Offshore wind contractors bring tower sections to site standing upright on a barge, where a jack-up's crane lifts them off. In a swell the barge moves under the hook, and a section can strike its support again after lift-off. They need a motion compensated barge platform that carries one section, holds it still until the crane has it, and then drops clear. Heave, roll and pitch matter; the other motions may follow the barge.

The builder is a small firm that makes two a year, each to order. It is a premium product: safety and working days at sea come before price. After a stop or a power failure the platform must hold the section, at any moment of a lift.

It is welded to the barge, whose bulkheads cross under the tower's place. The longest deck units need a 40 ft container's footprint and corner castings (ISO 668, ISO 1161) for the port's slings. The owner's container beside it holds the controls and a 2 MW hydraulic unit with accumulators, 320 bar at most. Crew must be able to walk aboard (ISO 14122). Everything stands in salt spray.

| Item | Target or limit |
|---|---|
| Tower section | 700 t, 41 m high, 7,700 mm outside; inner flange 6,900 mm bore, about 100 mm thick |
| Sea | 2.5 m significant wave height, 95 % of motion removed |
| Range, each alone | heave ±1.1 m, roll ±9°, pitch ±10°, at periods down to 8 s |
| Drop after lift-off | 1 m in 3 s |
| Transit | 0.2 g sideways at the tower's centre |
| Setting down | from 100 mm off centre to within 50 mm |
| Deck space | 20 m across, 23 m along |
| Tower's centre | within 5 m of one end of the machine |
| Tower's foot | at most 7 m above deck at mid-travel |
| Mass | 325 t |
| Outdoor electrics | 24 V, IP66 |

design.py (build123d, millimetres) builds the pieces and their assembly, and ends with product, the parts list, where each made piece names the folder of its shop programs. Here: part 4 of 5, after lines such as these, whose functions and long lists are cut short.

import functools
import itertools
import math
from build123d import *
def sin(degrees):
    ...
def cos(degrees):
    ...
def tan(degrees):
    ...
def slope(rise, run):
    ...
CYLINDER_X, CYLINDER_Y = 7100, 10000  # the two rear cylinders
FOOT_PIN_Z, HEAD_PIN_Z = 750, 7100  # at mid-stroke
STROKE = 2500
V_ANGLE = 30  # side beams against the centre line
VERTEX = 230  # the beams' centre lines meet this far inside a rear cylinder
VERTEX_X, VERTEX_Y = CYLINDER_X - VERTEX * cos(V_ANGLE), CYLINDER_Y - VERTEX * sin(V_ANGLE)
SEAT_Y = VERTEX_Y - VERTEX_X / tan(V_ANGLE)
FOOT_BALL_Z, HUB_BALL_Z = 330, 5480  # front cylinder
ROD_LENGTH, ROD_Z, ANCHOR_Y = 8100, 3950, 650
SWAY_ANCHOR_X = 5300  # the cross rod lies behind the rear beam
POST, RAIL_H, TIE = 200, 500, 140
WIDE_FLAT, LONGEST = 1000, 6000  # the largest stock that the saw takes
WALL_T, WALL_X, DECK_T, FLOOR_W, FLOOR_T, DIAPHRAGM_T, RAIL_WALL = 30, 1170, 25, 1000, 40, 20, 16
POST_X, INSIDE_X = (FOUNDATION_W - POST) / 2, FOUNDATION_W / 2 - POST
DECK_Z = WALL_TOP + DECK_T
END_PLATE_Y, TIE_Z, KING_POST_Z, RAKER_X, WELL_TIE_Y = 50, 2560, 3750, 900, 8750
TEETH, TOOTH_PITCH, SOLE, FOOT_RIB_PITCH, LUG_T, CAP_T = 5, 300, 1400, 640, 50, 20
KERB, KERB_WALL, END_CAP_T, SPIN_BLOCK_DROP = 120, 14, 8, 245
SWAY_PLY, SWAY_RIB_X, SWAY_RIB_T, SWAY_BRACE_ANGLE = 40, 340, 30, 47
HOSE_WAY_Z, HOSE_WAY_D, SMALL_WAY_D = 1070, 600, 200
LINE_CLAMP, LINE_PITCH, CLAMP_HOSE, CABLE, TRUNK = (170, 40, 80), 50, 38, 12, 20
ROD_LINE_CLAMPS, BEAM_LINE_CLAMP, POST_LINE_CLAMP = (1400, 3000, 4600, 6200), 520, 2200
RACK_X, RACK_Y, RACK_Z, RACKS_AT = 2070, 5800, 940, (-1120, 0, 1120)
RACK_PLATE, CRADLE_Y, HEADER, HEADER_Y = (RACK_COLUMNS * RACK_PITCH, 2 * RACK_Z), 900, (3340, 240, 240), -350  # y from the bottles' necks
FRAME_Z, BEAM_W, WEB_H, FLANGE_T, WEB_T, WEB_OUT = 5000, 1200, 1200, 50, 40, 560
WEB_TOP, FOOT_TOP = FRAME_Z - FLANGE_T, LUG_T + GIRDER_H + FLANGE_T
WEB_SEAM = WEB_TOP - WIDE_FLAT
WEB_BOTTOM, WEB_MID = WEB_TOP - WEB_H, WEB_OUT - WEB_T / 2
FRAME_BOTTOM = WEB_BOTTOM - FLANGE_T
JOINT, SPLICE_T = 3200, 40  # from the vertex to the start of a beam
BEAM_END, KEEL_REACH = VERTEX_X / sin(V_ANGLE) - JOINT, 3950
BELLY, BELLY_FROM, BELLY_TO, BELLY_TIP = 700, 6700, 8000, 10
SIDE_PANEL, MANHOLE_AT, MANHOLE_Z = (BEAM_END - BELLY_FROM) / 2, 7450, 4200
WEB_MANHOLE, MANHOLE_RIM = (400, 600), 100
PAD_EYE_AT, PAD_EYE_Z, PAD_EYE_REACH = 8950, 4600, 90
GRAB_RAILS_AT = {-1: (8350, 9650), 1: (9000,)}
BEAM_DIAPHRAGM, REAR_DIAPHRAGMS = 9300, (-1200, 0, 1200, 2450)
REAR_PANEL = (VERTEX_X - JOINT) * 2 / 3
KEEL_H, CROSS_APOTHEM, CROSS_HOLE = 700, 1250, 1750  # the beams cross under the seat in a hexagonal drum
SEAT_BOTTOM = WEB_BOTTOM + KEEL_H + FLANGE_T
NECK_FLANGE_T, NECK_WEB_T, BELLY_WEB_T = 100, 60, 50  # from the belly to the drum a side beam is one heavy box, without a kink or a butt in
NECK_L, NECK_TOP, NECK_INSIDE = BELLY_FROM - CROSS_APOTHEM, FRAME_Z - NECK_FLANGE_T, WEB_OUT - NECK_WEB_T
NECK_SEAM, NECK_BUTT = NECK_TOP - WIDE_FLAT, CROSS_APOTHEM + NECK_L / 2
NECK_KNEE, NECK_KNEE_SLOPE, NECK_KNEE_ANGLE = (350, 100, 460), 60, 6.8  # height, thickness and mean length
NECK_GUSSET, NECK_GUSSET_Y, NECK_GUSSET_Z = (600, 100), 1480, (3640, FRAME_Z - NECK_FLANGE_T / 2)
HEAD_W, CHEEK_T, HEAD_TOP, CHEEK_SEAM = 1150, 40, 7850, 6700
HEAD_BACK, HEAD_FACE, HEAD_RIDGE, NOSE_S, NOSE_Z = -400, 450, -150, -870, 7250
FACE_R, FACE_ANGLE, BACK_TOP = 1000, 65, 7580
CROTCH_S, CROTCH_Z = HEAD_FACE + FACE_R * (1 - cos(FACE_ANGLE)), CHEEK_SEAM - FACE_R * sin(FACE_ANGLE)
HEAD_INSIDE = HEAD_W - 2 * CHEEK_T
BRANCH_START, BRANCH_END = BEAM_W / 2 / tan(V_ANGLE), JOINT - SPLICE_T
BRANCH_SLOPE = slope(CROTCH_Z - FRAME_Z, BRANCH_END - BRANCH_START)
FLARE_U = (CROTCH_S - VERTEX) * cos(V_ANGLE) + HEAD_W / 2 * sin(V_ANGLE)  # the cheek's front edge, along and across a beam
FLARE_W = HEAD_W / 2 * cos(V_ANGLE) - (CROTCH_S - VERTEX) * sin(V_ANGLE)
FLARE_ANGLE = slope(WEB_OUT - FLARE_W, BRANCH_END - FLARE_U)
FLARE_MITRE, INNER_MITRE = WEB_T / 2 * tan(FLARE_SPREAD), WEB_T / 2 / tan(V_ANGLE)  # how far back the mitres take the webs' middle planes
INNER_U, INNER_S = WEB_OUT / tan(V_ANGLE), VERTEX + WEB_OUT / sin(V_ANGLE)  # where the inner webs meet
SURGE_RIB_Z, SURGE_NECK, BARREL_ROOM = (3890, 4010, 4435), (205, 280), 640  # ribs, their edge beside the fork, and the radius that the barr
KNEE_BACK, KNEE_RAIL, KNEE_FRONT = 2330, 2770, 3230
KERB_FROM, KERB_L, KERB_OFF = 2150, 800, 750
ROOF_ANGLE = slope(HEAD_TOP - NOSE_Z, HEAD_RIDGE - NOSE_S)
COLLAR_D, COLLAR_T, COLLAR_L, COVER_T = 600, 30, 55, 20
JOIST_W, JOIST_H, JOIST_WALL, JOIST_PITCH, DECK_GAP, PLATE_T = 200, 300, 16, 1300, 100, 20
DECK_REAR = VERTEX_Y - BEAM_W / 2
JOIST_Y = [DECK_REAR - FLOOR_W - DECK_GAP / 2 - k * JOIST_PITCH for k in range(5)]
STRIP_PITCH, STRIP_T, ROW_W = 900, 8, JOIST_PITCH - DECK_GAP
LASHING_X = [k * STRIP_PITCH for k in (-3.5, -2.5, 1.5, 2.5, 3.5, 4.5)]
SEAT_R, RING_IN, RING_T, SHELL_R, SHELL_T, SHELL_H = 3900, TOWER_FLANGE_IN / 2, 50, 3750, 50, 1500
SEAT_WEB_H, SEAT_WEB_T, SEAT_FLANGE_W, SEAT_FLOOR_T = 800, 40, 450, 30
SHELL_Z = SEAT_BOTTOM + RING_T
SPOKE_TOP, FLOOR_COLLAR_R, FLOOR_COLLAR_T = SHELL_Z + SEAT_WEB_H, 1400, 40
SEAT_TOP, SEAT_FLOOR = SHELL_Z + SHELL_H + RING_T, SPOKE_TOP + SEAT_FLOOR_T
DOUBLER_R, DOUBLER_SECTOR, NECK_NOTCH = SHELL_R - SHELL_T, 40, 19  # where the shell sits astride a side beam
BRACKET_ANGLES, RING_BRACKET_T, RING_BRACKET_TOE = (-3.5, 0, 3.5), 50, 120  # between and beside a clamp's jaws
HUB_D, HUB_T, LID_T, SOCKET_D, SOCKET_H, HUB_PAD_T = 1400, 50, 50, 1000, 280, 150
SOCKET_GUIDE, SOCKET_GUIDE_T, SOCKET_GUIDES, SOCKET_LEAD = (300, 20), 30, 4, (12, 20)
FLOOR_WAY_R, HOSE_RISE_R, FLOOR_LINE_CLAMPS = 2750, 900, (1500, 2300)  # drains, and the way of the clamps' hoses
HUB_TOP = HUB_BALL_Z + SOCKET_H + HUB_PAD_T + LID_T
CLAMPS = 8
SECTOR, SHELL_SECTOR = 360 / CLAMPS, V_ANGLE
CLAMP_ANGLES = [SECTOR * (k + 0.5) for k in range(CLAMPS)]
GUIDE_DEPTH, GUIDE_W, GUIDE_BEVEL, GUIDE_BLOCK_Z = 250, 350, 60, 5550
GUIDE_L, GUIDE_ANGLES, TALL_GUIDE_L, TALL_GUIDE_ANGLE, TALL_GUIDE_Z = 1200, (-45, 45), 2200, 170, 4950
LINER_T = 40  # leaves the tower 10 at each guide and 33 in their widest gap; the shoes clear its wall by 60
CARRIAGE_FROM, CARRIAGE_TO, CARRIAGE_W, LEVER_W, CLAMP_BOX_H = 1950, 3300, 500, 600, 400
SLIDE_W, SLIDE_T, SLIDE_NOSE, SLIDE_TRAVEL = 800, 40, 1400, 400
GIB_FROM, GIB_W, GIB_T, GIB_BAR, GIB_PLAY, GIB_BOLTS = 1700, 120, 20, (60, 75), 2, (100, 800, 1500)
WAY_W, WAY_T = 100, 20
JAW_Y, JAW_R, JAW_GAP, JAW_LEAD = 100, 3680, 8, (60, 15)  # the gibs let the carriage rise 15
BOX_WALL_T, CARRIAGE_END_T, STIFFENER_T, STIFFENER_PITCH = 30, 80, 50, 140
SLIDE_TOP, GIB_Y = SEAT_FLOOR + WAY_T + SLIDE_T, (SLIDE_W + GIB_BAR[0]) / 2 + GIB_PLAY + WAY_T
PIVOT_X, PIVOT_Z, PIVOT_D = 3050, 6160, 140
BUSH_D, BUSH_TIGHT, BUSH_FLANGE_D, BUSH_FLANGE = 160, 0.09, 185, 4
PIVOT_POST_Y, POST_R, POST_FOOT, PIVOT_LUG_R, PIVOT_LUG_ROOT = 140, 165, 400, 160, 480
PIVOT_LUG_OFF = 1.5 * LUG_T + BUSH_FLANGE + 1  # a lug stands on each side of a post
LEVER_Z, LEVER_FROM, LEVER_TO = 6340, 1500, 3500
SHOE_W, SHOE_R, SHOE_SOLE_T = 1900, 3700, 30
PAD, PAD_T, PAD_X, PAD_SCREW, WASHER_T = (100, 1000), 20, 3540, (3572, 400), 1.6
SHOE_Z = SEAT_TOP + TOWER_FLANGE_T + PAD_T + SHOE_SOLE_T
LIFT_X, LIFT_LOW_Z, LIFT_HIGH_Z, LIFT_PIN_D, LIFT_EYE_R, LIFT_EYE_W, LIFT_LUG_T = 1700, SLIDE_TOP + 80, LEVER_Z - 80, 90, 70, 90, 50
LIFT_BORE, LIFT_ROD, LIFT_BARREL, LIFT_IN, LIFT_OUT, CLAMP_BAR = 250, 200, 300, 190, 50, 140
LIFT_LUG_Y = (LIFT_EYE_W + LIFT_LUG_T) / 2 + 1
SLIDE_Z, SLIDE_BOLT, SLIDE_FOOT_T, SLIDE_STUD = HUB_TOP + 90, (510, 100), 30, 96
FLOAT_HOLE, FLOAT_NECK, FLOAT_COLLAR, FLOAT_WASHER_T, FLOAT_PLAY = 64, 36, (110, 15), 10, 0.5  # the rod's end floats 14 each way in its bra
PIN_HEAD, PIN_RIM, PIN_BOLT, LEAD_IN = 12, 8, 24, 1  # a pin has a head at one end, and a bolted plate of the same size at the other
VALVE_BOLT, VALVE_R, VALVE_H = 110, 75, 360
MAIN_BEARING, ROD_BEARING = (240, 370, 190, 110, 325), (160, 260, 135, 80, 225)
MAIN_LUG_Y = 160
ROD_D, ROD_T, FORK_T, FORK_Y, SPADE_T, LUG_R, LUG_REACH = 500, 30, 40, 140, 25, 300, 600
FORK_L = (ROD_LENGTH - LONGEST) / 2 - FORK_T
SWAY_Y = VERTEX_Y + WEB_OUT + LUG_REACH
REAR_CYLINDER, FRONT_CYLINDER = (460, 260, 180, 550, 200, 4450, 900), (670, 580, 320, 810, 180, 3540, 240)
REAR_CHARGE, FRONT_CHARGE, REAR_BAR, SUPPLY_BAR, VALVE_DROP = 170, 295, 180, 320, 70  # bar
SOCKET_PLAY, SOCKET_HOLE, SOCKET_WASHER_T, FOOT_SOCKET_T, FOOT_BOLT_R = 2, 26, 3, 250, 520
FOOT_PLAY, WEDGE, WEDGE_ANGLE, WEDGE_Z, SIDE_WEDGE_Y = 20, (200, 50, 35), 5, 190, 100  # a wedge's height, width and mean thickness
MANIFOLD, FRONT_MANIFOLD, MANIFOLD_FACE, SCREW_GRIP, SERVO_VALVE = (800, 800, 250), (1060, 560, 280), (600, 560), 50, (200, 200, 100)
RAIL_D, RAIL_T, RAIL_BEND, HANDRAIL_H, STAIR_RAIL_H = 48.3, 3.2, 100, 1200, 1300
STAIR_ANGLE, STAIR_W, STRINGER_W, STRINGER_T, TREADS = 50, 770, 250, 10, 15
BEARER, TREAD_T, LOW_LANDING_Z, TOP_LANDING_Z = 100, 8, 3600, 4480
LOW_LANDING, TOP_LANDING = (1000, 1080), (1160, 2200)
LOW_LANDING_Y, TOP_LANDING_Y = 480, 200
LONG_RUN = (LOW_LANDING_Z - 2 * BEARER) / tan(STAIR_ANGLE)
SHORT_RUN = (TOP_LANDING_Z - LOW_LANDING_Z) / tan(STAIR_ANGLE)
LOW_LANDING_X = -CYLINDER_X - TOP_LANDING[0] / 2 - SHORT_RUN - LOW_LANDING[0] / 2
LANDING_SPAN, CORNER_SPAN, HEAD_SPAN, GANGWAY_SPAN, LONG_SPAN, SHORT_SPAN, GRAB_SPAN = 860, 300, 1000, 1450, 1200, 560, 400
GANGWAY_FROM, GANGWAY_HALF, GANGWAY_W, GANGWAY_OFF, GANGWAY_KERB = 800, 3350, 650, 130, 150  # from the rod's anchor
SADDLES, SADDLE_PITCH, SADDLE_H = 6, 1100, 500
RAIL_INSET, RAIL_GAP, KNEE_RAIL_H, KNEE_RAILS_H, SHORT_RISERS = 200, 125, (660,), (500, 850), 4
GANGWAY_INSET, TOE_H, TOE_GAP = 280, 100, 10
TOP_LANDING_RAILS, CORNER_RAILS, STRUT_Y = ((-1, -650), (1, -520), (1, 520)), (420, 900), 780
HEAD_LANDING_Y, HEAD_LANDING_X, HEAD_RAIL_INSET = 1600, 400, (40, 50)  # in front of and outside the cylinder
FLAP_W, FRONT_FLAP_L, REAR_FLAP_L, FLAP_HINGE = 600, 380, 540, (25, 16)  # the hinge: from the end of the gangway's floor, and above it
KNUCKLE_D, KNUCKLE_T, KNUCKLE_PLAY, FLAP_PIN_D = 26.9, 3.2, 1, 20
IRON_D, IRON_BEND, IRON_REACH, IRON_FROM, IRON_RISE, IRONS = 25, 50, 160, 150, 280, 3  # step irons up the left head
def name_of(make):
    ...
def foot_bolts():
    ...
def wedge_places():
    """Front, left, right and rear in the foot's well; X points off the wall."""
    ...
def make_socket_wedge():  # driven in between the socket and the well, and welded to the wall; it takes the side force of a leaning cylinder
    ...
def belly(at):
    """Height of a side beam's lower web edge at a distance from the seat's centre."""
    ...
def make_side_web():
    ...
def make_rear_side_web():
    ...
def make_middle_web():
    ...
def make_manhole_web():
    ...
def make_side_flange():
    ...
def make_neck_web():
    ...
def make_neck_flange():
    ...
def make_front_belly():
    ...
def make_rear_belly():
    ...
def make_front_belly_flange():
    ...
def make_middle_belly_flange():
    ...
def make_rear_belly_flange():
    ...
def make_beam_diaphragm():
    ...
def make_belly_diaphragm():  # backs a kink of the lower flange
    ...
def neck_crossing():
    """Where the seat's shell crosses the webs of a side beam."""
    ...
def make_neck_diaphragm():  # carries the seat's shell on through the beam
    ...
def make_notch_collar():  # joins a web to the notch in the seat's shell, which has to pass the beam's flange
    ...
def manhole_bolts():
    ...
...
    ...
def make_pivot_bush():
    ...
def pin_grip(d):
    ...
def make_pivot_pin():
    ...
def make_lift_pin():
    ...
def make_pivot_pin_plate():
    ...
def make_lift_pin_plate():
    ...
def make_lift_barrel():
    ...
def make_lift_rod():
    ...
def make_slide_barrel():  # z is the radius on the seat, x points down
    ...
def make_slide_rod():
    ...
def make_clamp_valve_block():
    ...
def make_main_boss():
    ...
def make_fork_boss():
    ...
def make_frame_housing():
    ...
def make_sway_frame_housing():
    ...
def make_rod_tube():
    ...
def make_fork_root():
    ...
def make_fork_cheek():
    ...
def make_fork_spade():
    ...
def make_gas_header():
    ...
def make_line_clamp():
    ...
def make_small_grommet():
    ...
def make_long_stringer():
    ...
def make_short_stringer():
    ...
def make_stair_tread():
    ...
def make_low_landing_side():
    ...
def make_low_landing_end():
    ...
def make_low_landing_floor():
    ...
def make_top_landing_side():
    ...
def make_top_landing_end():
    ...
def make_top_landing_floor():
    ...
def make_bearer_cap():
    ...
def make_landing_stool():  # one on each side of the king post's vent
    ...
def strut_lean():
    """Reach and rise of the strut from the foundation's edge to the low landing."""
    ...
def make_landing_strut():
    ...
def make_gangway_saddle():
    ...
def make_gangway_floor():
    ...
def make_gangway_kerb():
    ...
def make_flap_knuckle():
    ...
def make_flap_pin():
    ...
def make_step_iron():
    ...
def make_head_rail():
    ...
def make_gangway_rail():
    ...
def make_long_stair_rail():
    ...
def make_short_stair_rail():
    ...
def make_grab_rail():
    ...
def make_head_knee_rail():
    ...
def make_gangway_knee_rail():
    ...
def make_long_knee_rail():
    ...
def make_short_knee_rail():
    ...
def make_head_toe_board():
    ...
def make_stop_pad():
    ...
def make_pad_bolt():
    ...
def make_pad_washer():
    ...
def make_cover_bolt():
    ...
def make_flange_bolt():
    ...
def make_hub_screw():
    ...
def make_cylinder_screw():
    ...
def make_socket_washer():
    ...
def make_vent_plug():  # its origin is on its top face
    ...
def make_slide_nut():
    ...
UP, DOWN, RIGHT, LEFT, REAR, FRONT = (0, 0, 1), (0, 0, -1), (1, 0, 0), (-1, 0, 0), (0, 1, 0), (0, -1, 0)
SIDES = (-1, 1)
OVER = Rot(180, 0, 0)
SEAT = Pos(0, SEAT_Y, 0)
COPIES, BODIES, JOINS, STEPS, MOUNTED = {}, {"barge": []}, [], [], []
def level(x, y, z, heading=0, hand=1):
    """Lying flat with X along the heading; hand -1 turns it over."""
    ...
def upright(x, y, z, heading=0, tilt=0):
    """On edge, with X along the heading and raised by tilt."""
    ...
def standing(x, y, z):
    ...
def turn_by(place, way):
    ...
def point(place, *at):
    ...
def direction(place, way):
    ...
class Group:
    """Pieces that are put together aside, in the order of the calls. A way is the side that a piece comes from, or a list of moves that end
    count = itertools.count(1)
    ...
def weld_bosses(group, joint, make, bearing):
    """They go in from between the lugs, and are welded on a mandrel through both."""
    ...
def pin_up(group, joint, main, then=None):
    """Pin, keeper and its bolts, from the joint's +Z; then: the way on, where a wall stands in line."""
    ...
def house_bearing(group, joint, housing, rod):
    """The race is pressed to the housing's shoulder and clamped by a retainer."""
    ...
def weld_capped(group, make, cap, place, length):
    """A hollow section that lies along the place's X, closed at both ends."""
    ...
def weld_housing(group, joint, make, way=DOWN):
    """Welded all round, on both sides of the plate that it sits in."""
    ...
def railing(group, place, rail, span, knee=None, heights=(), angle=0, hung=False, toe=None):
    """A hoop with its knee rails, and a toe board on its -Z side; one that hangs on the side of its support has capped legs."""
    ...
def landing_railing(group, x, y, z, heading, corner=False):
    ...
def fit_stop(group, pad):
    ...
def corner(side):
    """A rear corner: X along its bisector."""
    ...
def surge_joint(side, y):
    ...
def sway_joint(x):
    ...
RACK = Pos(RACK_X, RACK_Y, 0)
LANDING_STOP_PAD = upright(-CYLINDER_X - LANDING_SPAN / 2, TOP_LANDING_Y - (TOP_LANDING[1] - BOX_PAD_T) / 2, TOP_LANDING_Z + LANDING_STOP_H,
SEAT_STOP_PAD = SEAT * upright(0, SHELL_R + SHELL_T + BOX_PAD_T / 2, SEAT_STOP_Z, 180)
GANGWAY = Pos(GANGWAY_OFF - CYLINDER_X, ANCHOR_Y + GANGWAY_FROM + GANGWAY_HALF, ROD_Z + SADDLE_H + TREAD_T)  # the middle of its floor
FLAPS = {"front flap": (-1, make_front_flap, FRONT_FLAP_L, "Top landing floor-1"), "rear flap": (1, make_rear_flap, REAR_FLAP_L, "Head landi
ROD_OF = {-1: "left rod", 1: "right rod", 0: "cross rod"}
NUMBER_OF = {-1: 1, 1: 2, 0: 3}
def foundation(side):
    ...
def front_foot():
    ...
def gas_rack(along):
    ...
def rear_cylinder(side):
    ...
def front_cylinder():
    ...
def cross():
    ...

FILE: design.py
def side_beam(side):
    g, middle = Group("side beam", "frame", SEAT * Rot(0, 0, 90 - side * V_ANGLE)), WEB_BOTTOM + WEB_H / 2

    def webs(thickness):
        return [upright(0, s * (WEB_OUT - thickness / 2), 0) for s in SIDES]

    g.weld(make_side_flange, UP, *(Pos(BELLY_FROM + k * SIDE_PANEL, 0, FRAME_Z - FLANGE_T / 2) for k in range(2)))
    g.weld(make_neck_flange, UP, *(Pos(CROSS_APOTHEM, s * BEAM_W / 4, FRAME_Z - NECK_FLANGE_T / 2) for s in SIDES))
    g.weld(make_beam_diaphragm, DOWN, upright(BEAM_DIAPHRAGM, 0, middle, 90))
    g.weld(make_belly_diaphragm, DOWN, *(upright(at, 0, middle - BELLY / 2, 90) for at in (BELLY_FROM + DIAPHRAGM_T / 2, BELLY_TO - DIAPHRAGM_T / 2)))
    for make, thickness, at, seam in ((make_side_web, NECK_WEB_T, CROSS_APOTHEM, NECK_SEAM), (make_rear_side_web, WEB_T, BELLY_TO, WEB_SEAM)):
        g.weld(make, DOWN, *(web * Pos(at, seam + WIDE_FLAT / 2, 0) for web in webs(thickness)))
    g.weld(make_neck_diaphragm, DOWN, upright(neck_crossing(), 0, 0, 90))
    for make, s in ((make_middle_web, side), (make_manhole_web, -side)):
        g.weld(make, DOWN, upright(0, s * WEB_MID, 0))
    for make, thickness in ((make_neck_web, BELLY_WEB_T), (make_front_belly, BELLY_WEB_T), (make_rear_belly, WEB_T)):
        g.weld(make, DOWN, *webs(thickness))
    for make, thickness, start, end in ((make_middle_belly_flange, FLANGE_T, BELLY_FROM, BELLY_TO), (make_front_belly_flange, NECK_FLANGE_T, CROSS_APOTHEM, BELLY_FROM), (make_rear_belly_flange, FLANGE_T, BELLY_TO, BEAM_END)):
        rise = slope(belly(end) - belly(start), end - start)
        g.weld(make, DOWN, *(upright(start, s * BEAM_W / 4, belly(start) - thickness / 2 / cos(rise), 0, rise) for s in SIDES))
    for s in SIDES:
        g.weld(make_notch_collar, (0, s, 0), level(neck_crossing(), s * WEB_OUT, (SHELL_Z + NECK_TOP) / 2, 90 * s, -s))
    joist_at = (JOIST_Y[4] - SEAT_Y) / cos(V_ANGLE) - BEAM_W / 2 * tan(V_ANGLE)
    g.weld(make_joist_pad, (0, side, 0), upright(joist_at, side * (WEB_OUT + BEAM_W / 2) / 2, NECK_TOP - JOIST_H / 2))
    manhole = upright(MANHOLE_AT, -side * WEB_OUT, MANHOLE_Z, 90 - 90 * side)
    g.weld(make_manhole_plate, UP, Pos(0, 0, WALL_T / 2), frame=manhole)
    g.weld(make_pad_eye, (0, -side, 0), Pos(PAD_EYE_AT, -side * (WEB_OUT + PAD_EYE_REACH), PAD_EYE_Z) * Rot(0, 0, 90 + 90 * side) * Rot(0, 90, 0))
    for at in GRAB_RAILS_AT[side]:
        railing(g, upright(at, -side * (WEB_OUT - RAIL_D), FRAME_Z), make_grab_rail, GRAB_SPAN)
    cover = Group("manhole cover", g.body, g.at * manhole * Pos(0, 0, WALL_T + COVER_T))
    cover.weld(make_manhole_cover, UP, Pos(0, 0, -COVER_T / 2))
    cover.weld(make_pad_eye, UP, upright(0, MANHOLE_RIM, PAD_EYE_REACH, 90))
    g.take(cover, (0, -side, 0))
    g.fit(make_cover_bolt, UP, *(Pos(x, y, WALL_T + COVER_T) for x, y in manhole_bolts()), frame=manhole)
    return g


def sway_ribs():
    return [SWAY_ANCHOR_X - ROD_LENGTH + s * SWAY_RIB_X for s in SIDES]


def rear_beam():
    g, middle = Group("rear beam", "frame", Pos(0, VERTEX_Y, 0)), WEB_BOTTOM + WEB_H / 2
    thirds = [k * REAR_PANEL for k in (-1.5, -0.5, 0.5)]
    g.weld(make_rear_flange, UP, *(Pos(x, 0, FRAME_BOTTOM + FLANGE_T / 2) for x in thirds))
    g.weld(make_beam_diaphragm, UP, *(upright(x, 0, middle, 90) for x in (*sway_ribs(), *REAR_DIAPHRAGMS)))
    g.weld(make_rear_web, UP, *(upright(x, s * WEB_MID, middle) for x in thirds for s in SIDES))
    g.weld(make_rear_flange, UP, *(Pos(x, 0, FRAME_Z - FLANGE_T / 2) for x in thirds))
    return g


def flare_place(hand):
    """The middle plane of a flared web, in its branch."""
    return upright(FLARE_U + WEB_T / 2 * sin(FLARE_ANGLE), hand * (FLARE_W - WEB_T / 2 * cos(FLARE_ANGLE)), 0, hand * FLARE_ANGLE)


LANDING_WALL = corner(-1) * level(VERTEX, 0, 0, -V_ANGLE) * flare_place(-1) * Pos(0, TOP_LANDING_Z, WEB_T / 2)  # the face beside the head's landing
HEAD_RAIL = upright(HEAD_RAIL_INSET[0] - CYLINDER_X - HEAD_LANDING_X, CYLINDER_Y - HEAD_LANDING_Y + HEAD_RAIL_INSET[1] + HEAD_SPAN, TOP_LANDING_Z, -90)

def head(side):
    g, middle = Group("head", "frame", corner(side)), WEB_BOTTOM + WEB_H / 2
    cheek, under_top = (HEAD_W - CHEEK_T) / 2, HEAD_TOP - LUG_T
    g.weld(make_head_face, UP, upright(HEAD_FACE - CHEEK_T / 2, 0, (CHEEK_SEAM + under_top) / 2, 90))
    g.weld(make_head_lug, LEFT, *(upright(0, s * MAIN_LUG_Y, 0) for s in SIDES))
    weld_bosses(g, upright(0, 0, HEAD_PIN_Z), make_main_boss, MAIN_BEARING)
    g.weld(make_head_top, UP, Pos((HEAD_FACE + HEAD_RIDGE) / 2, 0, HEAD_TOP - LUG_T / 2))
    g.weld(make_pad_eye, UP, upright((HEAD_FACE + HEAD_RIDGE) / 2, 0, HEAD_TOP + PAD_EYE_REACH))
    g.weld(make_head_back, LEFT, upright(HEAD_BACK + CHEEK_T / 2, 0, (CHEEK_SEAM + BACK_TOP) / 2, 90))
    for s in SIDES:
        g.weld(make_upper_cheek, (0, s, 0), upright(0, s * cheek, 0))
        g.weld(make_lower_cheek, (0, s, 0), upright(0, s * cheek, 0))
        g.weld(make_pin_collar, (0, s, 0), level(0, s * HEAD_W / 2, HEAD_PIN_Z, 90 * s))
    roof = (HEAD_RIDGE - NOSE_S) / cos(ROOF_ANGLE) + WEB_T * tan(ROOF_ANGLE)
    g.weld(make_head_roof, UP, Pos(HEAD_RIDGE, 0, HEAD_TOP) * Rot(0, -ROOF_ANGLE, 0) * Pos(-roof / 2, 0, -WEB_T / 2))
    g.weld(make_head_bulkhead, RIGHT, upright(CROTCH_S - CHEEK_T / 2, 0, (FRAME_BOTTOM + CROTCH_Z - FLANGE_T) / 2, 90))
    g.weld(make_head_shelf, LEFT, *(Pos(0, 0, z) for z in SURGE_RIB_Z))
    g.weld(make_head_sweep, RIGHT, upright(HEAD_FACE + FACE_R, HEAD_INSIDE / 2, CHEEK_SEAM, 0, 180))
    branches = [(hand, level(VERTEX, 0, 0, hand * V_ANGLE)) for hand in SIDES]
    for hand, branch in branches:
        g.weld(make_branch_floor, RIGHT, level(0, 0, FRAME_BOTTOM + FLANGE_T / 2, 0, hand), frame=branch)
    for hand, branch in branches:
        courses = [branch * level(0, 0, middle + s * WEB_H / 4, 0, hand) for s in SIDES]
        g.weld(make_flare_web, UP, *(course * level(FLARE_U, FLARE_W, 0, FLARE_ANGLE) * Pos(-FLARE_MITRE, -WEB_T / 2, 0) for course in courses))
        g.weld(make_flare_crest, UP, branch * flare_place(hand))
        g.weld(make_inner_web, UP, *(course * Pos(INNER_U - INNER_MITRE, -WEB_MID, 0) for course in courses))
        g.weld(make_inner_crest, UP, branch * upright(0, -hand * WEB_MID, 0))
    g.weld(make_crotch_shelf, UP, *(Pos(0, 0, z) for z in SURGE_RIB_Z[:2]))
    g.weld(make_knee_flange, RIGHT, Pos(0, 0, WEB_BOTTOM + WEB_T / 2))
    g.weld(make_knee_back, UP, upright(KNEE_BACK + WEB_T / 2, 0, middle, 90))
    g.weld(make_knee_front, UP, upright(KNEE_FRONT - WEB_T / 2, 0, middle, 90))
    g.weld(make_knee_flange, UP, Pos(0, 0, WEB_TOP - WEB_T / 2))
    g.weld(make_crotch_plate, UP, Pos(0, 0, CROTCH_Z - FLANGE_T / 2))
    for hand, branch in branches:
        g.weld(make_branch_flange, UP, branch * Pos(BRANCH_START, 0, CROTCH_Z - FLANGE_T) * Rot(0, BRANCH_SLOPE, 0) * level(0, 0, FLANGE_T / 2, 0, hand))
        g.weld(make_splice_plate, RIGHT, upright(JOINT - SPLICE_T / 2, 0, (FRAME_Z + FRAME_BOTTOM) / 2, 90), frame=branch)
        weld_capped(g, make_knee_kerb, make_kerb_cap, branch * Pos(KERB_FROM, -hand * KERB_OFF, WEB_TOP + KERB / 2), KERB_L)
    railing(g, upright(KNEE_RAIL, -GANGWAY_SPAN / 2, WEB_TOP, 90), make_gangway_rail, GANGWAY_SPAN, make_gangway_knee_rail, KNEE_RAILS_H)
    own = g.at.inverse()
    g.weld(make_surge_lug, (0, side, 0), own * upright(side * CYLINDER_X, ANCHOR_Y + ROD_LENGTH, ROD_Z, 90))
    g.weld(make_surge_gusset, [(0, -950, 0), (side, 0, 0)], *(level(side * (CYLINDER_X - LUG_T / 2), ANCHOR_Y + ROD_LENGTH + surge_root(), z, 90 + 90 * side, -side) for z in SURGE_RIB_Z), frame=own)
    if side < 0:
        g.weld(make_head_landing, FRONT, own * Pos(-CYLINDER_X, CYLINDER_Y, TOP_LANDING_Z - PLATE_T / 2))
        panel = Group("landing railing", g.body)
        railing(panel, HEAD_RAIL, make_head_rail, HEAD_SPAN, make_head_knee_rail, KNEE_RAIL_H, toe=make_head_toe_board)
        g.take(panel, FRONT, welded=True)
        g.weld(make_step_iron, [(0, 0, 50), RIGHT], *(Pos(IRON_FROM, (k + 1) * IRON_RISE, 0) * Rot(90, 0, 0) for k in range(IRONS)), frame=own * LANDING_WALL)
        g.weld(make_step_iron, UP, branches[0][1] * Pos(BRANCH_START, 0, CROTCH_Z - FLANGE_T) * Rot(0, BRANCH_SLOPE, 0) * upright(IRON_FROM, IRON_FROM, FLANGE_T))
    return g


def seat():
    g, spokes = Group("seat", "frame", SEAT), [Rot(0, 0, angle) for angle in CLAMP_ANGLES]
    free = [spoke for spoke, angle in zip(spokes, CLAMP_ANGLES) if abs(angle - 90) > SECTOR]  # the other two lie over the side beams
    g.weld(make_hub_shell, UP, *(level(0, 0, SEAT_BOTTOM, heading) for heading in (0, 180)))
    g.weld(make_seat_flange, UP, *(spoke * Pos(HUB_D / 2, 0, SEAT_BOTTOM + RING_T / 2) for spoke in free))
    g.weld(make_seat_ring, UP, *(spoke * Pos(0, 0, SEAT_BOTTOM + RING_T / 2) for spoke in free))
    g.weld(make_seat_web, UP, *(spoke * upright(HUB_D / 2, 0, SHELL_Z + SEAT_WEB_H / 2) for spoke in free))
    for s in SIDES:
        g.weld(make_stub_web, UP, Rot(0, 0, 90 + s * SECTOR / 2) * level(HUB_D / 2, 0, (SEAT_BOTTOM + SPOKE_TOP) / 2, 0, -s))
    for heading in range(0, 360, SHELL_SECTOR):
        g.weld(make_notched_shell if abs(heading - 90) == V_ANGLE else make_seat_shell, UP, level(0, 0, SHELL_Z, heading - SHELL_SECTOR / 2))
    for heading in (90 - V_ANGLE, 90 + V_ANGLE):
        g.weld(make_shell_doubler, UP, level(0, 0, SHELL_Z, heading - DOUBLER_SECTOR / 2))
        g.weld(make_upper_seat_web, UP, *(Rot(0, 0, heading) * level(CROSS_APOTHEM, s * (WEB_OUT - NECK_WEB_T / 2), (FRAME_Z + SPOKE_TOP) / 2, 0, s) for s in SIDES))
    g.weld(make_stop_pad, REAR, SEAT.inverse() * SEAT_STOP_PAD)
    g.weld(make_floor_collar, UP, *(level(0, 0, SPOKE_TOP + FLOOR_COLLAR_T / 2, heading) for heading in (0, 180)))
    g.weld(make_seat_floor, UP, *(spoke * level(0, 0, SEAT_FLOOR - SEAT_FLOOR_T / 2, s * SECTOR / 4, s) for spoke in spokes for s in SIDES))
    g.weld(make_gib_bar, UP, *(spoke * Pos(GIB_FROM, s * GIB_Y, SEAT_FLOOR + GIB_BAR[1] / 2) for spoke in spokes for s in SIDES))
    g.weld(make_hub_lid, UP, Pos(0, 0, HUB_TOP - LID_T / 2))
    g.weld(make_hub_pad, DOWN, standing(0, 0, HUB_BALL_Z + SOCKET_H))
    g.weld(make_hub_collar, DOWN, Pos(0, 0, HUB_BALL_Z + SOCKET_H + LID_T / 2))
    g.weld(make_socket_ring, DOWN, Pos(0, 0, HUB_BALL_Z + SOCKET_H - LID_T / 2))
    g.weld(make_socket_guide, DOWN, *(Rot(0, 0, 360 * (k + 0.5) / SOCKET_GUIDES) * upright(inside_round(HUB_D / 2 - HUB_T, SOCKET_GUIDE_T / 2), 0, HUB_BALL_Z + SOCKET_H - LID_T, 0, 180) for k in range(SOCKET_GUIDES)))
    g.weld(make_ring_bracket, UP, *(spoke * Rot(0, 0, angle) * upright(inside_round(SHELL_R, RING_BRACKET_T / 2), 0, SEAT_TOP - RING_T, 0, 180) for spoke in spokes for angle in BRACKET_ANGLES))
    g.weld(make_seat_gusset, UP, *(spoke * upright(SHELL_R + SHELL_T, 0, SHELL_Z) for spoke in free))
    g.weld(make_neck_knee, UP, *(Rot(0, 0, 90 + hand * V_ANGLE + s * NECK_KNEE_ANGLE) * upright(SHELL_R + SHELL_T, 0, FRAME_Z + NECK_KNEE[0] / 2) for hand in SIDES for s in SIDES))
    g.weld(make_seat_ring, UP, *(spoke * Pos(0, 0, SEAT_TOP - RING_T / 2) for spoke in spokes))
    guides = [(make_tall_tower_guide, make_tall_guide_liner, TALL_GUIDE_ANGLE, TALL_GUIDE_Z, TALL_GUIDE_L), *((make_tower_guide, make_guide_liner, angle, GUIDE_BLOCK_Z, GUIDE_L) for angle in GUIDE_ANGLES)]
    for make, liner, angle, z, length in guides:
        g.weld(make_guide_block, RIGHT, standing((SEAT_R + SHELL_R + SHELL_T) / 2, 0, GUIDE_BLOCK_Z), frame=Rot(0, 0, angle))
        g.weld(make, RIGHT, standing(SEAT_R + GUIDE_DEPTH / 2, 0, z), frame=Rot(0, 0, angle))
        g.weld(liner, UP, standing(SEAT_R - LINER_T / 2, 0, SEAT_TOP), frame=Rot(0, 0, angle))
        g.weld(make_guide_cap, UP, Rot(0, 0, angle) * upright(SEAT_R + GUIDE_DEPTH / 2, 0, z + length, 0, 90 + GUIDE_BEVEL) * Pos(CAP_T / 2, cap_toe() / 2, 0) * Rot(0, 90, 0))
    g.weld(make_line_clamp, UP, *(Pos(0, y, SEAT_FLOOR) for y in FLOOR_LINE_CLAMPS))
    g.fit(make_small_grommet, UP, Pos(0, FLOOR_WAY_R, SEAT_FLOOR - SEAT_FLOOR_T / 2))
    return g


def clamp_pin(group, make, end, d, x, z):
    grip = pin_grip(d)
    joint = upright(x, -grip / 2, z, 180)
    group.fit(make, FRONT, joint * Pos(0, 0, -PIN_HEAD))
    group.fit(end, REAR, joint * Pos(0, 0, grip + PIN_HEAD / 2))
    group.fit(make_cover_bolt, REAR, *(joint * Pos(s * PIN_BOLT, 0, grip + PIN_HEAD) for s in SIDES))


def clamp(k, at):
    g = Group("clamp", f"carriage {k}", at)
    box_z, stiffeners = SLIDE_TOP + CLAMP_BOX_H / 2, [PIVOT_X + n * STIFFENER_PITCH for n in (-1, 0, 1)]
    g.weld(make_carriage_slide, UP, Pos(0, 0, SLIDE_TOP - SLIDE_T / 2))
    g.weld(make_carriage_box, UP, Pos(CARRIAGE_FROM, 0, box_z))
    g.weld(make_carriage_stiffener, RIGHT, *(upright(x, 0, box_z, 90) for x in stiffeners))
    g.weld(make_carriage_end, UP, *(upright(x, -CARRIAGE_W / 2, box_z, 90) for x in (CARRIAGE_FROM - CARRIAGE_END_T / 2, CARRIAGE_TO + CARRIAGE_END_T / 2)))
    g.weld(make_clamp_jaw, RIGHT, *(upright(0, s * JAW_Y + ply * LUG_T / 2, 0) for s in SIDES for ply in SIDES))
    g.weld(make_pivot_post, UP, *(upright(PIVOT_X, s * PIVOT_POST_Y + ply * LUG_T / 2, PIVOT_Z, 90 + 90 * ply) for s in SIDES for ply in SIDES))
    g.weld(make_nose_lug, UP, *(upright(LIFT_X, s * LIFT_LUG_Y, LIFT_LOW_Z) for s in SIDES))
    g.weld(make_slide_bracket, UP, upright(SLIDE_NOSE + LUG_T / 2, 0, SLIDE_TOP, 90))
    g.weld(make_bracket_rib, UP, upright(SLIDE_NOSE + LUG_T, 0, SLIDE_TOP))
    g.unit(UP, (make_lift_barrel, Pos(LIFT_X, 0, LIFT_LOW_Z), f"lift barrel {k}"), (make_lift_rod, Pos(LIFT_X, 0, LIFT_HIGH_Z), f"lift rod {k}"))
    clamp_pin(g, make_lift_pin, make_lift_pin_plate, LIFT_PIN_D, LIFT_X, LIFT_LOW_Z)
    lever, box_z = Group("lever", f"lever {k}", at), LEVER_Z + CLAMP_BOX_H / 2
    lever.weld(make_lever_box, UP, Pos(LEVER_FROM, 0, box_z))
    for way, places in ((LEFT, [LIFT_X]), (RIGHT, stiffeners)):
        lever.weld(make_lever_stiffener, way, *(upright(x, 0, box_z, 90) for x in places))
    lever.weld(make_lever_end, LEFT, upright(LEVER_FROM - DIAPHRAGM_T / 2, 0, box_z, 90))
    lever.weld(make_shoe_face, RIGHT, upright(LEVER_TO + LUG_T / 2, 0, SHOE_Z, 90))
    lever.weld(make_shoe_sole, DOWN, Pos(0, 0, SHOE_Z - SHOE_SOLE_T / 2))
    lever.weld(make_tail_lug, DOWN, *(upright(LIFT_X, s * LIFT_LUG_Y, LIFT_HIGH_Z) for s in SIDES))
    faces = [upright(PIVOT_X, s * PIVOT_POST_Y + hand * PIVOT_LUG_OFF, PIVOT_Z, 90 - 90 * hand) for s in SIDES for hand in SIDES]  # Z points at the post
    for face, holder in zip(faces, lever.weld(make_pivot_lug, DOWN, *faces)):
        bush, = lever.fit(make_pivot_bush, [(0, 0, LUG_T + 1), FRONT], Pos(0, 0, LUG_T / 2 + BUSH_FLANGE) * OVER, frame=face)
        JOINS.append([bush.name, holder.name, "press"])
    lever.fit(make_shoe_pad, DOWN, level(PAD_X, -PAD[1] / 2, SHOE_Z - SHOE_SOLE_T - PAD_T / 2, 90))
    for make, z in ((make_pad_washer, SHOE_Z), (make_pad_bolt, SHOE_Z + WASHER_T)):
        lever.fit(make, UP, *(Pos(PAD_SCREW[0], s * PAD_SCREW[1], z) for s in SIDES))
    g.take(lever, UP)
    clamp_pin(g, make_pivot_pin, make_pivot_pin_plate, PIVOT_D, PIVOT_X, PIVOT_Z)
    g.body = lever.body
    clamp_pin(g, make_lift_pin, make_lift_pin_plate, LIFT_PIN_D, LIFT_X, LIFT_HIGH_Z)
    return g


def frame():
    g = Group("frame", "frame")
    g.take(cross(), UP, welded=True)
    for side in SIDES:
        along = (side * sin(V_ANGLE), cos(V_ANGLE), 0)
        g.take(side_beam(side), along, welded=True)
        g.take(head(side), along, welded=True)
        g.weld(make_ring_stub, (side, 0, 0), SEAT * level(0, 0, SEAT_BOTTOM + RING_T / 2, 90 - side * V_ANGLE, side))
    gusset_y = NECK_GUSSET_Y + NECK_GUSSET[0] / 2
    g.weld(make_neck_gusset, [(0, 1000, 0), UP], *(SEAT * Pos(-neck_gap(gusset_y), gusset_y, z) for z in NECK_GUSSET_Z))
    g.weld(make_rear_ring, [(0, 1000, 0), UP], SEAT * level(0, 0, SEAT_BOTTOM + RING_T / 2, 90))
    g.take(rear_beam(), REAR, welded=True)
    g.weld(make_sway_lug, REAR, *(Pos(SWAY_ANCHOR_X - ROD_LENGTH, SWAY_Y, ROD_Z + s * SWAY_PLY / 2) for s in SIDES))
    g.weld(make_sway_rib, REAR, *(upright(x, VERTEX_Y + WEB_OUT, ROD_Z + SWAY_PLY, 90) for x in sway_ribs()))
    eyes = [(surge_joint(side, ANCHOR_Y + ROD_LENGTH), ROD_OF[side]) for side in SIDES] + [(sway_joint(SWAY_ANCHOR_X - ROD_LENGTH), ROD_OF[0])]
    housings = [weld_housing(g, joint, make_frame_housing, [(0, 0, -70), FRONT]) for joint, _ in eyes[:2]] + [weld_housing(g, eyes[2][0], make_sway_frame_housing)]
    halves = lambda y, z: [level(0, y, z), level(0, y, z, 180, -1)]
    joist_z, plate_z, from_behind = WEB_TOP - JOIST_H / 2, WEB_TOP + PLATE_T / 2, [(0, 150, 0), UP]
    g.weld(make_first_joist, UP, *halves(JOIST_Y[0], joist_z))
    for make, y in zip((make_second_joist, make_third_joist, make_fourth_joist), JOIST_Y[1:]):
        g.weld(make, from_behind, *halves(y, joist_z))
    g.weld(make_fifth_joist, from_behind, Pos(-side_edge(JOIST_Y[4]), JOIST_Y[4], joist_z))
    g.weld(make_first_deck_plate, UP, *halves(row_y(1), plate_z))
    g.weld(make_deck_panel, UP, *(place for row in (2, 3, 4) for place in halves(row_y(row), plate_z)))
    for make in (make_second_deck_plate, make_third_deck_plate, make_fourth_deck_plate, make_fifth_deck_plate):
        g.weld(make, UP, *halves(0, plate_z))
    g.weld(make_sixth_deck_plate, UP, Pos(-side_edge(row_y(6)), row_y(6), plate_z))
    bars = [make_long_deck_bar] * 3 + [make_middle_deck_bar, make_short_deck_bar]
    for k, make in enumerate(bars):
        x = (k + 0.5) * STRIP_PITCH
        start = DECK_REAR - 10 if x < knee_edge(DECK_REAR) else JOIST_Y[0] + 500
        g.weld(make, UP, *(level(s * x, start, WEB_TOP + PLATE_T + STRIP_T / 2, -90) for s in SIDES))
    g.weld(make_lashing_pad, UP, *(Pos(x, JOIST_Y[0] + 80, WEB_TOP + PLATE_T + STRIP_T + PLATE_T / 2) for x in LASHING_X))
    g.weld(make_line_clamp, DOWN, Pos(SWAY_ANCHOR_X - ROD_LENGTH, VERTEX_Y - BEAM_LINE_CLAMP, FRAME_BOTTOM) * OVER, *(Pos(0, y, WEB_TOP - JOIST_H) * OVER for y in JOIST_Y))
    g.take(seat(), UP, welded=True)
    for k, angle in enumerate(CLAMP_ANGLES, 1):
        spoke, way = SEAT * Rot(0, 0, angle), GIB_Y - GIB_BAR[0] / 2
        g.fit(make_slide_way, UP, level(GIB_FROM, -way, SEAT_FLOOR), level(CARRIAGE_TO, way, SEAT_FLOOR, 180), frame=spoke)
        g.take(clamp(k, spoke), [turn_by(spoke, (-SLIDE_TRAVEL, 0, 0)), UP])
        across, top = GIB_Y - (GIB_W - GIB_BAR[0]) / 2, SEAT_FLOOR + GIB_BAR[1] + GIB_T
        g.fit(make_clamp_gib, UP, level(GIB_FROM, across, top - GIB_T / 2), level(CARRIAGE_TO, -across, top - GIB_T / 2, 180), frame=spoke)
        g.fit(make_flange_bolt, UP, *(Pos(GIB_FROM + x, s * GIB_Y, top) for x in GIB_BOLTS for s in SIDES), frame=spoke)
        g.fit(make_pad_bolt, UP, *(Pos(GIB_FROM + GIB_BOLTS[1], s * (way - WAY_T / 2), top) for s in SIDES), frame=spoke)
    for k, angle in enumerate(CLAMP_ANGLES, 1):
        spoke, axis = SEAT * Rot(0, 0, angle), Pos(0, 0, SLIDE_Z) * Rot(0, 90, 0)
        g.unit([(-SLIDE_STUD - 5, 0, 0), UP], (make_slide_barrel, axis, "frame"), (make_slide_rod, axis, f"carriage {k}"), frame=spoke)
        g.fit(make_hub_screw, UP, *(Pos(SLIDE_BOLT[0], s * SLIDE_BOLT[1], HUB_TOP + SLIDE_FOOT_T) for s in SIDES), frame=spoke)
        for make, along in ((make_float_washer, FLOAT_WASHER_T / 2), (make_slide_nut, FLOAT_WASHER_T)):
            g.unit([(50, 0, 0), (0, 420, 0), UP], (make, axis * Pos(0, 0, SLIDE_NOSE + LUG_T + FLOAT_PLAY + along), f"carriage {k}"), frame=spoke)
    g.fit(make_clamp_valve_block, UP, SEAT * Pos(0, 0, HUB_TOP))
    g.fit(make_hub_screw, UP, *(SEAT * Pos(s * VALVE_BOLT, 0, HUB_TOP + SLIDE_FOOT_T) for s in SIDES))
    fit_stop(g, SEAT_STOP_PAD)
    for (joint, rod), housing in zip(eyes, housings):
        house_bearing(g, joint, housing, rod)
    return g


# Rods and stairs

def constraint_rod(side):
    g = Group("rod", ROD_OF[side], upright(side * CYLINDER_X, ANCHOR_Y, ROD_Z, 90) if side else sway_joint(SWAY_ANCHOR_X))
    g.weld(make_rod_tube, UP, Pos(FORK_L + FORK_T, 0, 0))
    forks = Location(), Pos(ROD_LENGTH, 0, 0) * Rot(0, 180, 0)
    for fork in forks:
        g.weld(make_fork_root, LEFT, Pos(FORK_L + FORK_T / 2, 0, 0) * Rot(0, 90, 0), frame=fork)
        g.weld(make_fork_cheek, LEFT, *(Pos(0, 0, s * FORK_Y) for s in SIDES), frame=fork)
        weld_bosses(g, fork, make_fork_boss, ROD_BEARING)
        g.weld(make_fork_spade, LEFT, *(upright(0, s * (ROD_D + SPADE_T) / 2, 0) for s in SIDES), frame=fork)
    for fork in forks:
        g.fit(make_vent_plug, LEFT, Pos(FORK_L, 0, 0) * Rot(0, -90, 0), frame=fork)
    if not side:
        g.weld(make_line_clamp, DOWN, *(level(x, 0, -ROD_D / 2, 90, -1) for x in ROD_LINE_CLAMPS))
    if side < 0:
        walk = Group("gangway", g.body, Pos(-CYLINDER_X, ANCHOR_Y, ROD_Z))
        halves = (GANGWAY_FROM, GANGWAY_FROM + GANGWAY_HALF)
        walk.weld(make_gangway_floor, UP, *(level(GANGWAY_OFF, y, SADDLE_H + TREAD_T / 2, 90) for y in halves))
        walk.weld(make_gangway_kerb, UP, *(upright(GANGWAY_OFF + s * (GANGWAY_W + TREAD_T) / 2, halves[1] + end * GANGWAY_HALF, SADDLE_H + GANGWAY_KERB / 2, -90 * end) for s in SIDES for end in SIDES))
        walk.weld(make_gangway_saddle, DOWN, *(upright(0, halves[1] + (k - (SADDLES - 1) / 2) * SADDLE_PITCH, 0) for k in range(SADDLES)))
        for s, k in itertools.product(SIDES, range(4)):
            place = upright(GANGWAY_OFF + s * (GANGWAY_W + 2 * TREAD_T + RAIL_D) / 2, GANGWAY_FROM + GANGWAY_INSET + k * (GANGWAY_SPAN + RAIL_GAP), SADDLE_H, 90)
            rail = (make_head_rail, HEAD_SPAN, make_head_knee_rail) if (s, k) == (1, 3) else (make_gangway_rail, GANGWAY_SPAN, make_gangway_knee_rail)
            railing(walk, place, *rail, KNEE_RAILS_H, hung=True)  # the last inboard one is short, so that the rolling head stays an arm's width from it
        g.take(walk, REAR, welded=True)
    return g

def stairs():
    g, rail_off = Group("stairs", "barge"), STAIR_W / 2 + STRINGER_T + RAIL_D / 2
    low, top = Pos(LOW_LANDING_X, LOW_LANDING_Y, LOW_LANDING_Z - TREAD_T - BEARER / 2), Pos(-CYLINDER_X, TOP_LANDING_Y, TOP_LANDING_Z - TREAD_T - BEARER / 2)

    def landing(at, size, side_bar, end_bar, floor, *more):
        length = size[1] - 2 * END_CAP_T
        for s in SIDES:
            weld_capped(g, side_bar, make_bearer_cap, at * level(s * (size[0] - BEARER) / 2, -length / 2, 0, 90), length)
        g.weld(end_bar, UP, *(at * Pos(BEARER - size[0] / 2, y, 0) for y in ((BEARER - size[1]) / 2, (size[1] - BEARER) / 2, *more)))
        g.weld(floor, UP, at * Pos(0, 0, (BEARER + TREAD_T) / 2))

    def flight(at, stringer, heights, rail, span, knee, starts):
        g.weld(stringer, UP, *(at * upright(0, s * (STAIR_W + STRINGER_T) / 2, 0, 0, STAIR_ANGLE) for s in SIDES))
        g.weld(make_stair_tread, [(-200, 0, 0), UP], *(level(z / tan(STAIR_ANGLE), -STAIR_W / 2, z - TREAD_T / 2, 90) for z in reversed(heights)), frame=at)
        for s, x in itertools.product(SIDES, starts):
            railing(g, at * upright(x, s * rail_off, x * tan(STAIR_ANGLE)), rail, span, knee, KNEE_RAILS_H, STAIR_ANGLE, hung=True)

    landing(low, LOW_LANDING, make_low_landing_side, make_low_landing_end, make_low_landing_floor)
    reach, rise = strut_lean()
    g.weld(make_landing_strut, DOWN, upright(-CYLINDER_X - POST_X, STRUT_Y, DECK_Z, 180, slope(rise, reach)))
    flight(level(LOW_LANDING_X, LOW_LANDING_Y + LOW_LANDING[1] / 2 + LONG_RUN, 0, -90), make_long_stringer, [LOW_LANDING_Z * k / TREADS for k in range(1, TREADS)],
           make_long_stair_rail, LONG_SPAN, make_long_knee_rail, (RAIL_INSET, RAIL_INSET + LONG_SPAN + RAIL_GAP))
    flight(Pos(LOW_LANDING_X + LOW_LANDING[0] / 2, LOW_LANDING_Y, LOW_LANDING_Z - BEARER), make_short_stringer, [BEARER + (TOP_LANDING_Z - LOW_LANDING_Z) * k / SHORT_RISERS for k in range(1, SHORT_RISERS)],
           make_short_stair_rail, SHORT_SPAN, make_short_knee_rail, ((SHORT_RUN - SHORT_SPAN) / 2,))
    landing(top, TOP_LANDING, make_top_landing_side, make_top_landing_end, make_top_landing_floor, POST / 2 - TOP_LANDING_Y)
    g.weld(make_landing_stool, DOWN, *(standing(-CYLINDER_X, (POST + s * (BEARER - 2 * CAP_T)) / 2, KING_POST_Z + CAP_T) for s in SIDES))
    for at, (w, length), sides in ((low, LOW_LANDING, [(-1, 0)]), (top, TOP_LANDING, TOP_LANDING_RAILS)):
        x, y, z = at.position - (0, 0, BEARER / 2)
        landing_railing(g, x, y - (length + RAIL_D) / 2, z, 0)
        for s, along in sides:
            landing_railing(g, x + s * (w + RAIL_D) / 2, y + along, z, 90 * s)
    x, y, z = top.position - (0, 0, BEARER / 2)
    landing_railing(g, x - CORNER_RAILS[0], y + (TOP_LANDING[1] + RAIL_D) / 2, z, 180, corner=True)
    landing_railing(g, x - (TOP_LANDING[0] + RAIL_D) / 2, y + CORNER_RAILS[1], z, -90, corner=True)
    g.weld(make_stop_pad, UP, LANDING_STOP_PAD)
    fit_stop(g, LANDING_STOP_PAD)
    return g


def flap_hinge(end):
    """X points off the gangway."""
    return GANGWAY * level(0, end * (GANGWAY_HALF - FLAP_HINGE[0]), FLAP_HINGE[1], 90 * end)


def flap(body):
    end, make, length, _ = FLAPS[body]
    r, hinge = KNUCKLE_D / 2, flap_hinge(end)
    droop = slope(r, length - r) + math.degrees(math.asin((hinge.position.Z - TOP_LANDING_Z) / math.hypot(r, length - r)))
    g = Group("flap", body, hinge * Rot(0, droop, 0))
    g.weld(make, UP, Pos(-r, 0, r + TREAD_T / 2))
    g.weld(make_flap_knuckle, DOWN, level(0, KNUCKLE_PLAY - GANGWAY_W / 2, 0, 90))
    return g


def erect():
    """The work on the barge: foundations, cylinders, frame, rods and stairs."""
    g = Group("platform", "barge")
    for side in SIDES:
        g.take(foundation(side), UP)
    g.take(front_foot(), UP)
    for along in RACKS_AT:
        g.take(gas_rack(along), UP)
    g.fit(make_gas_header, UP, RACK * Pos(0, HEADER_Y, 0))
    for side in SIDES:
        g.take(rear_cylinder(side), UP)
        pin_up(g, corner(side) * upright(0, 0, FOOT_PIN_Z, 90 + 90 * side), True, then=REAR)
    g.take(front_cylinder(), UP)
    fasteners = ((make_socket_washer, SCREW_GRIP), (make_cylinder_screw, SCREW_GRIP + SOCKET_WASHER_T))
    for (x, y), (make, z) in itertools.product(foot_bolts(), fasteners):
        g.fit(make, [(0, 0, 1500), (x, 0, 0)], SEAT * Pos(x, y, FOOT_BALL_Z - SOCKET_H + z))
    g.welded = [copy for copy in g.welded if copy.name in BODIES["barge"]]
    for place in wedge_places():  # the rear one is brought in beside the manifold
        beside = [(FRONT_MANIFOLD[0] / 2 + WEDGE[1], 0, 0)] * (place.position.Y > SIDE_WEDGE_Y + 1)
        g.weld(make_socket_wedge, [(0, 0, 500), *beside, UP], SEAT * place)
    for side in SIDES:
        g.body = ROD_OF[side]
        g.take(constraint_rod(side), UP)
        pin_up(g, surge_joint(side, ANCHOR_Y), False)
    g.take(frame(), UP)
    g.body = "frame"
    for (x, y), (make, z) in itertools.product(socket_bolts(), fasteners):
        g.fit(make, [(0, 0, -2300), (x, y, 0)], SEAT * Pos(x, y, HUB_BALL_Z + SOCKET_H - z) * OVER)
    for side in SIDES:
        pin_up(g, corner(side) * upright(0, 0, HEAD_PIN_Z), True)
        for heading in (0, 180):
            cover = corner(side) * upright(0, 0, HEAD_PIN_Z, heading) * Pos(0, 0, HEAD_W / 2 + COLLAR_L)
            g.fit(make_pin_cover, UP, Pos(0, 0, COVER_T / 2), frame=cover)
            g.fit(make_cover_bolt, UP, *(Pos(x, y, COVER_T) for x, y in cover_bolts()), frame=cover)
    for side in SIDES:
        g.body = ROD_OF[side]
        pin_up(g, surge_joint(side, ANCHOR_Y + ROD_LENGTH), False)
    g.body = ROD_OF[0]
    g.take(constraint_rod(0), REAR)
    for along in (0, ROD_LENGTH):
        pin_up(g, sway_joint(SWAY_ANCHOR_X - along), False)
    g.welded = [copy for copy in g.welded if copy.name in BODIES["barge"]]
    g.take(stairs(), UP, welded=True)
    g.body, g.welded = ROD_OF[-1], [copy for copy in g.copies if copy.make is make_gangway_kerb]
    for body, (end, *_) in FLAPS.items():
        g.take(flap(body), UP)
        g.weld(make_flap_pin, [(0, GANGWAY_W + 100, 0), UP], level(0, -GANGWAY_W / 2 - 2 * TREAD_T, 0, 90), frame=flap_hinge(end))
    return STEPS + g.steps


# Motion

def ball(name, on, moves, at, axis, swing, spin):
    return {"name": name, "type": "ball", "on": on, "moves": moves, "at": at, "axis": axis, "range": {"tilt": [-swing, swing], "lean": [-swing, swing], "turn": [-spin, spin]}}


def thrust(cylinder, ring_bar, rod_bar):
    """Lift of the ring under the piston and of the hollow rod."""
    bore, _, tube, *_ = cylinder
    return round(math.pi / 40 * (ring_bar * (bore ** 2 - tube ** 2) + rod_bar * tube ** 2), -4)


def mechanism():
    joints, loops, drives = [], [], []
    for side, number in NUMBER_OF.items():
        x, y = (side * CYLINDER_X, CYLINDER_Y) if side else (0, SEAT_Y)
        low, high = ([x, y, z] for z in ((FOOT_PIN_Z, HEAD_PIN_Z) if side else (FOOT_BALL_Z, HUB_BALL_Z)))
        joints.append(ball(f"foot {number}", "barge", f"barrel {number}", low, UP, 10, 5 if side else 1))
        joints.append({"name": f"cylinder {number}", "type": "slide", "on": f"barrel {number}", "moves": f"piston {number}", "at": low, "axis": UP, "range": [-STROKE / 2, STROKE / 2]})
        if side:
            loops.append({"type": "ball", "between": [f"piston {number}", "frame"], "at": high, "axis": UP})
        else:
            joints.append(ball("hub ball", "piston 3", "frame", high, UP, 13, 5))
        rated, peak = (thrust(REAR_CYLINDER, REAR_BAR - drop, REAR_CHARGE) if side else thrust(FRONT_CYLINDER, FRONT_CHARGE, SUPPLY_BAR - drop) for drop in (VALVE_DROP, 0))
        by = [f"Rear barrel-{number}", f"Rear piston rod-{number}"] if side else ["Front barrel-1", "Front piston rod-1"]
        drives.append({"joint": f"cylinder {number}", "by": by, "rated": rated, "peak": peak, "speed": 1000, "brake": True})  # upward; it pulls less
        anchor, axis = ([x, ANCHOR_Y, ROD_Z], REAR) if side else ([SWAY_ANCHOR_X, SWAY_Y, ROD_Z], LEFT)
        joints.append(ball(f"{ROD_OF[side]} anchor", "barge", ROD_OF[side], anchor, axis, 11, 2 if side < 0 else 10))
        loops.append({"type": "ball", "between": [ROD_OF[side], "frame"], "at": list(Vector(anchor) + Vector(axis) * ROD_LENGTH), "axis": axis})
    squeeze = round(math.pi / 40 * CLAMP_BAR * LIFT_BORE ** 2, -3)
    for k, angle in enumerate(CLAMP_ANGLES, 1):
        spoke = SEAT * Rot(0, 0, angle)
        outward, across, low = direction(spoke, RIGHT), direction(spoke, FRONT), point(spoke, LIFT_X, 0, LIFT_LOW_Z)
        joints += [{"name": f"slide {k}", "type": "slide", "on": "frame", "moves": f"carriage {k}", "at": point(spoke, SLIDE_NOSE, 0, SLIDE_Z), "axis": outward, "range": [-SLIDE_TRAVEL, 0]},
                   {"name": f"lever {k}", "type": "hinge", "on": f"carriage {k}", "moves": f"lever {k}", "at": point(spoke, PIVOT_X, 0, PIVOT_Z), "axis": across, "range": [-2.2, 8.2]},
                   {"name": f"lift foot {k}", "type": "hinge", "on": f"carriage {k}", "moves": f"lift barrel {k}", "at": low, "axis": across, "range": [-1, 1]},
                   {"name": f"clamp {k}", "type": "slide", "on": f"lift barrel {k}", "moves": f"lift rod {k}", "at": low, "axis": UP, "range": [-LIFT_IN, LIFT_OUT]}]
        loops.append({"between": [f"lift rod {k}", f"lever {k}"], "at": point(spoke, LIFT_X, 0, LIFT_HIGH_Z), "axis": across})
        drives += [{"joint": f"slide {k}", "by": [f"Slide barrel-{k}", f"Slide rod-{k}"], "rated": 37000, "peak": 62000, "speed": 60, "brake": True},
                   {"joint": f"clamp {k}", "by": [f"Lift barrel-{k}", f"Lift rod-{k}"], "rated": squeeze, "peak": squeeze, "speed": 10, "brake": True}]  # it pulls with 250 kN
    followers = []
    for body, (end, make, _, landing) in FLAPS.items():
        hinge = flap_hinge(end)
        joints.append({"name": body, "type": "hinge", "on": ROD_OF[-1], "moves": body, "at": point(hinge, 0, 0, 0), "axis": direction(hinge, FRONT), "range": [-15, 25]})
        followers.append({"joint": body, "between": [f"{name_of(make)}-1", landing], "toward": -1})
    return {"joints": joints, "loops": loops, "drives": drives, "followers": followers}


def strokes(left, right, front):
    return {"cylinder 1": left, "cylinder 2": right, "cylinder 3": front}


def all_clamps(joint, value):
    return {f"{joint} {k}": value for k in range(1, CLAMPS + 1)}


# Hoses and cables. The power unit and the controller stand in a container of their own; all lines end at the supply bulkhead.
# Oil from a 2 MW pack whose own accumulators cover the peaks: a pressure and a return hose DN 100 to each manifold. At 1 m/s, with 70 bar across
# its servo valves, a rear cylinder on 180 bar pushes with 2.0 MN and pulls with 0.8 (8400 l/min); the front one on 320 bar adds 2.0 MN to its gas
# or takes 2.2 off (5300 l/min). To take up a locked tower the rear ones are put on 320 bar too, and pull 3.2 MN before their rod locks open.
# Oil, passive: a hose DN 100 from each accumulator to its manifold; 3 m/s at the rear and 9 m/s at the front. Rear: 170 bar, two bottles each.
# Front: four accumulators on a header. Its high bank of twelve bottles bears 700 t at 295 bar, and swings from 261 to 333 bar over a quick stroke.
# As the crane takes the tower, the header shuts that bank off and lets the accumulators' gas into the low bank of six bottles, down to 50 bar
# in under a second; if the tower is set down again, the high bank opens again. No gas is let out, and the relief valves open into the low bank.
# Nitrogen: two hoses DN 25 to the compressor in the container, which pumps the low bank back into the high one between lifts.
# Oil, 140 bar: two hoses DN 25 over the cross rod to the clamp valve block, and two DN 10 from there to each clamp cylinder; the slides get 80 bar.
# 24 V gear is fed with 26 V from the container's uninterruptible supply. A box's trunk has 2 x 6 mm2 for the valves, which the safety relay switches
# in the container and 16 A fuse there, 2 x 1.5 mm2 for the sensors, fused at 4 A, a CAN bus, and four cores for the stop buttons.
# The board splits them in three rails. VALVE, fused at 6.3 A, 3.5 A at most: J3 seat valves and the rod lock's release valve; J5 header valves 1 A.
# SERVO, fused at 5 A: J3 two servo valves, 1.5 A each. +24V, fused at 2 A, 0.9 A at most: J3 pressure sensors; J4 position sensors 0.3 A;
# J5 motion sensor 0.5 A at the rear, the header's electronics at the front. The front trunk is 32 m long, and 47 with its lead to the container:
# it drops 2.0 V at 6.5 A, which leaves its valves 24.0 V. The clamp valve block's 2.5 A, fused at 6 A, are switched by the safety relay too.
# Six stop buttons, each with two contacts in the relay's two monitored loops: on J6 of each box, and in series with the left one at the foot of the stairs
# and on their top landing; and on the seat, through the clamp valve block. A stop halts the clamps at once, and brakes the main cylinders where they are.
# After one second, whatever the controller does, the relay's own timer cuts VALVE, SERVO and the pumps: the servo valves centre, every seat valve,
# both header valves and the clamps' supply valve shut, and the rod locks grip. Nothing moves again until the button is reset and the drives are started.
# The limit switches of each clamp cylinder report to the clamp valve block.

HOSE, GAS_PIPE, GAS_MAIN, JAW_HOSE, SWITCH_CABLE, ROPE = 130, 48, 114, 18, 6, 10
BEND, LIGHT_HOSE = 3.2, "light grey plastic"  # bends in diameters
LANE, LANE_Y, LANE_OFF, LOOP_X, LOOP_Y, LOOP_R, DOWN_X = 140, 12650, -90, -4400, 5300, 1300, 2200
ON_DECK, ON_HOSES, IN_WAY, TRUNK_IN_WAY, BOX_LOOP = HOSE / 2, HOSE + TRUNK / 2, HOSE_WAY_Z - 170, HOSE_WAY_Z + 150, 180
ROPE_H, ROPE_SAG = (600, 1050), 200
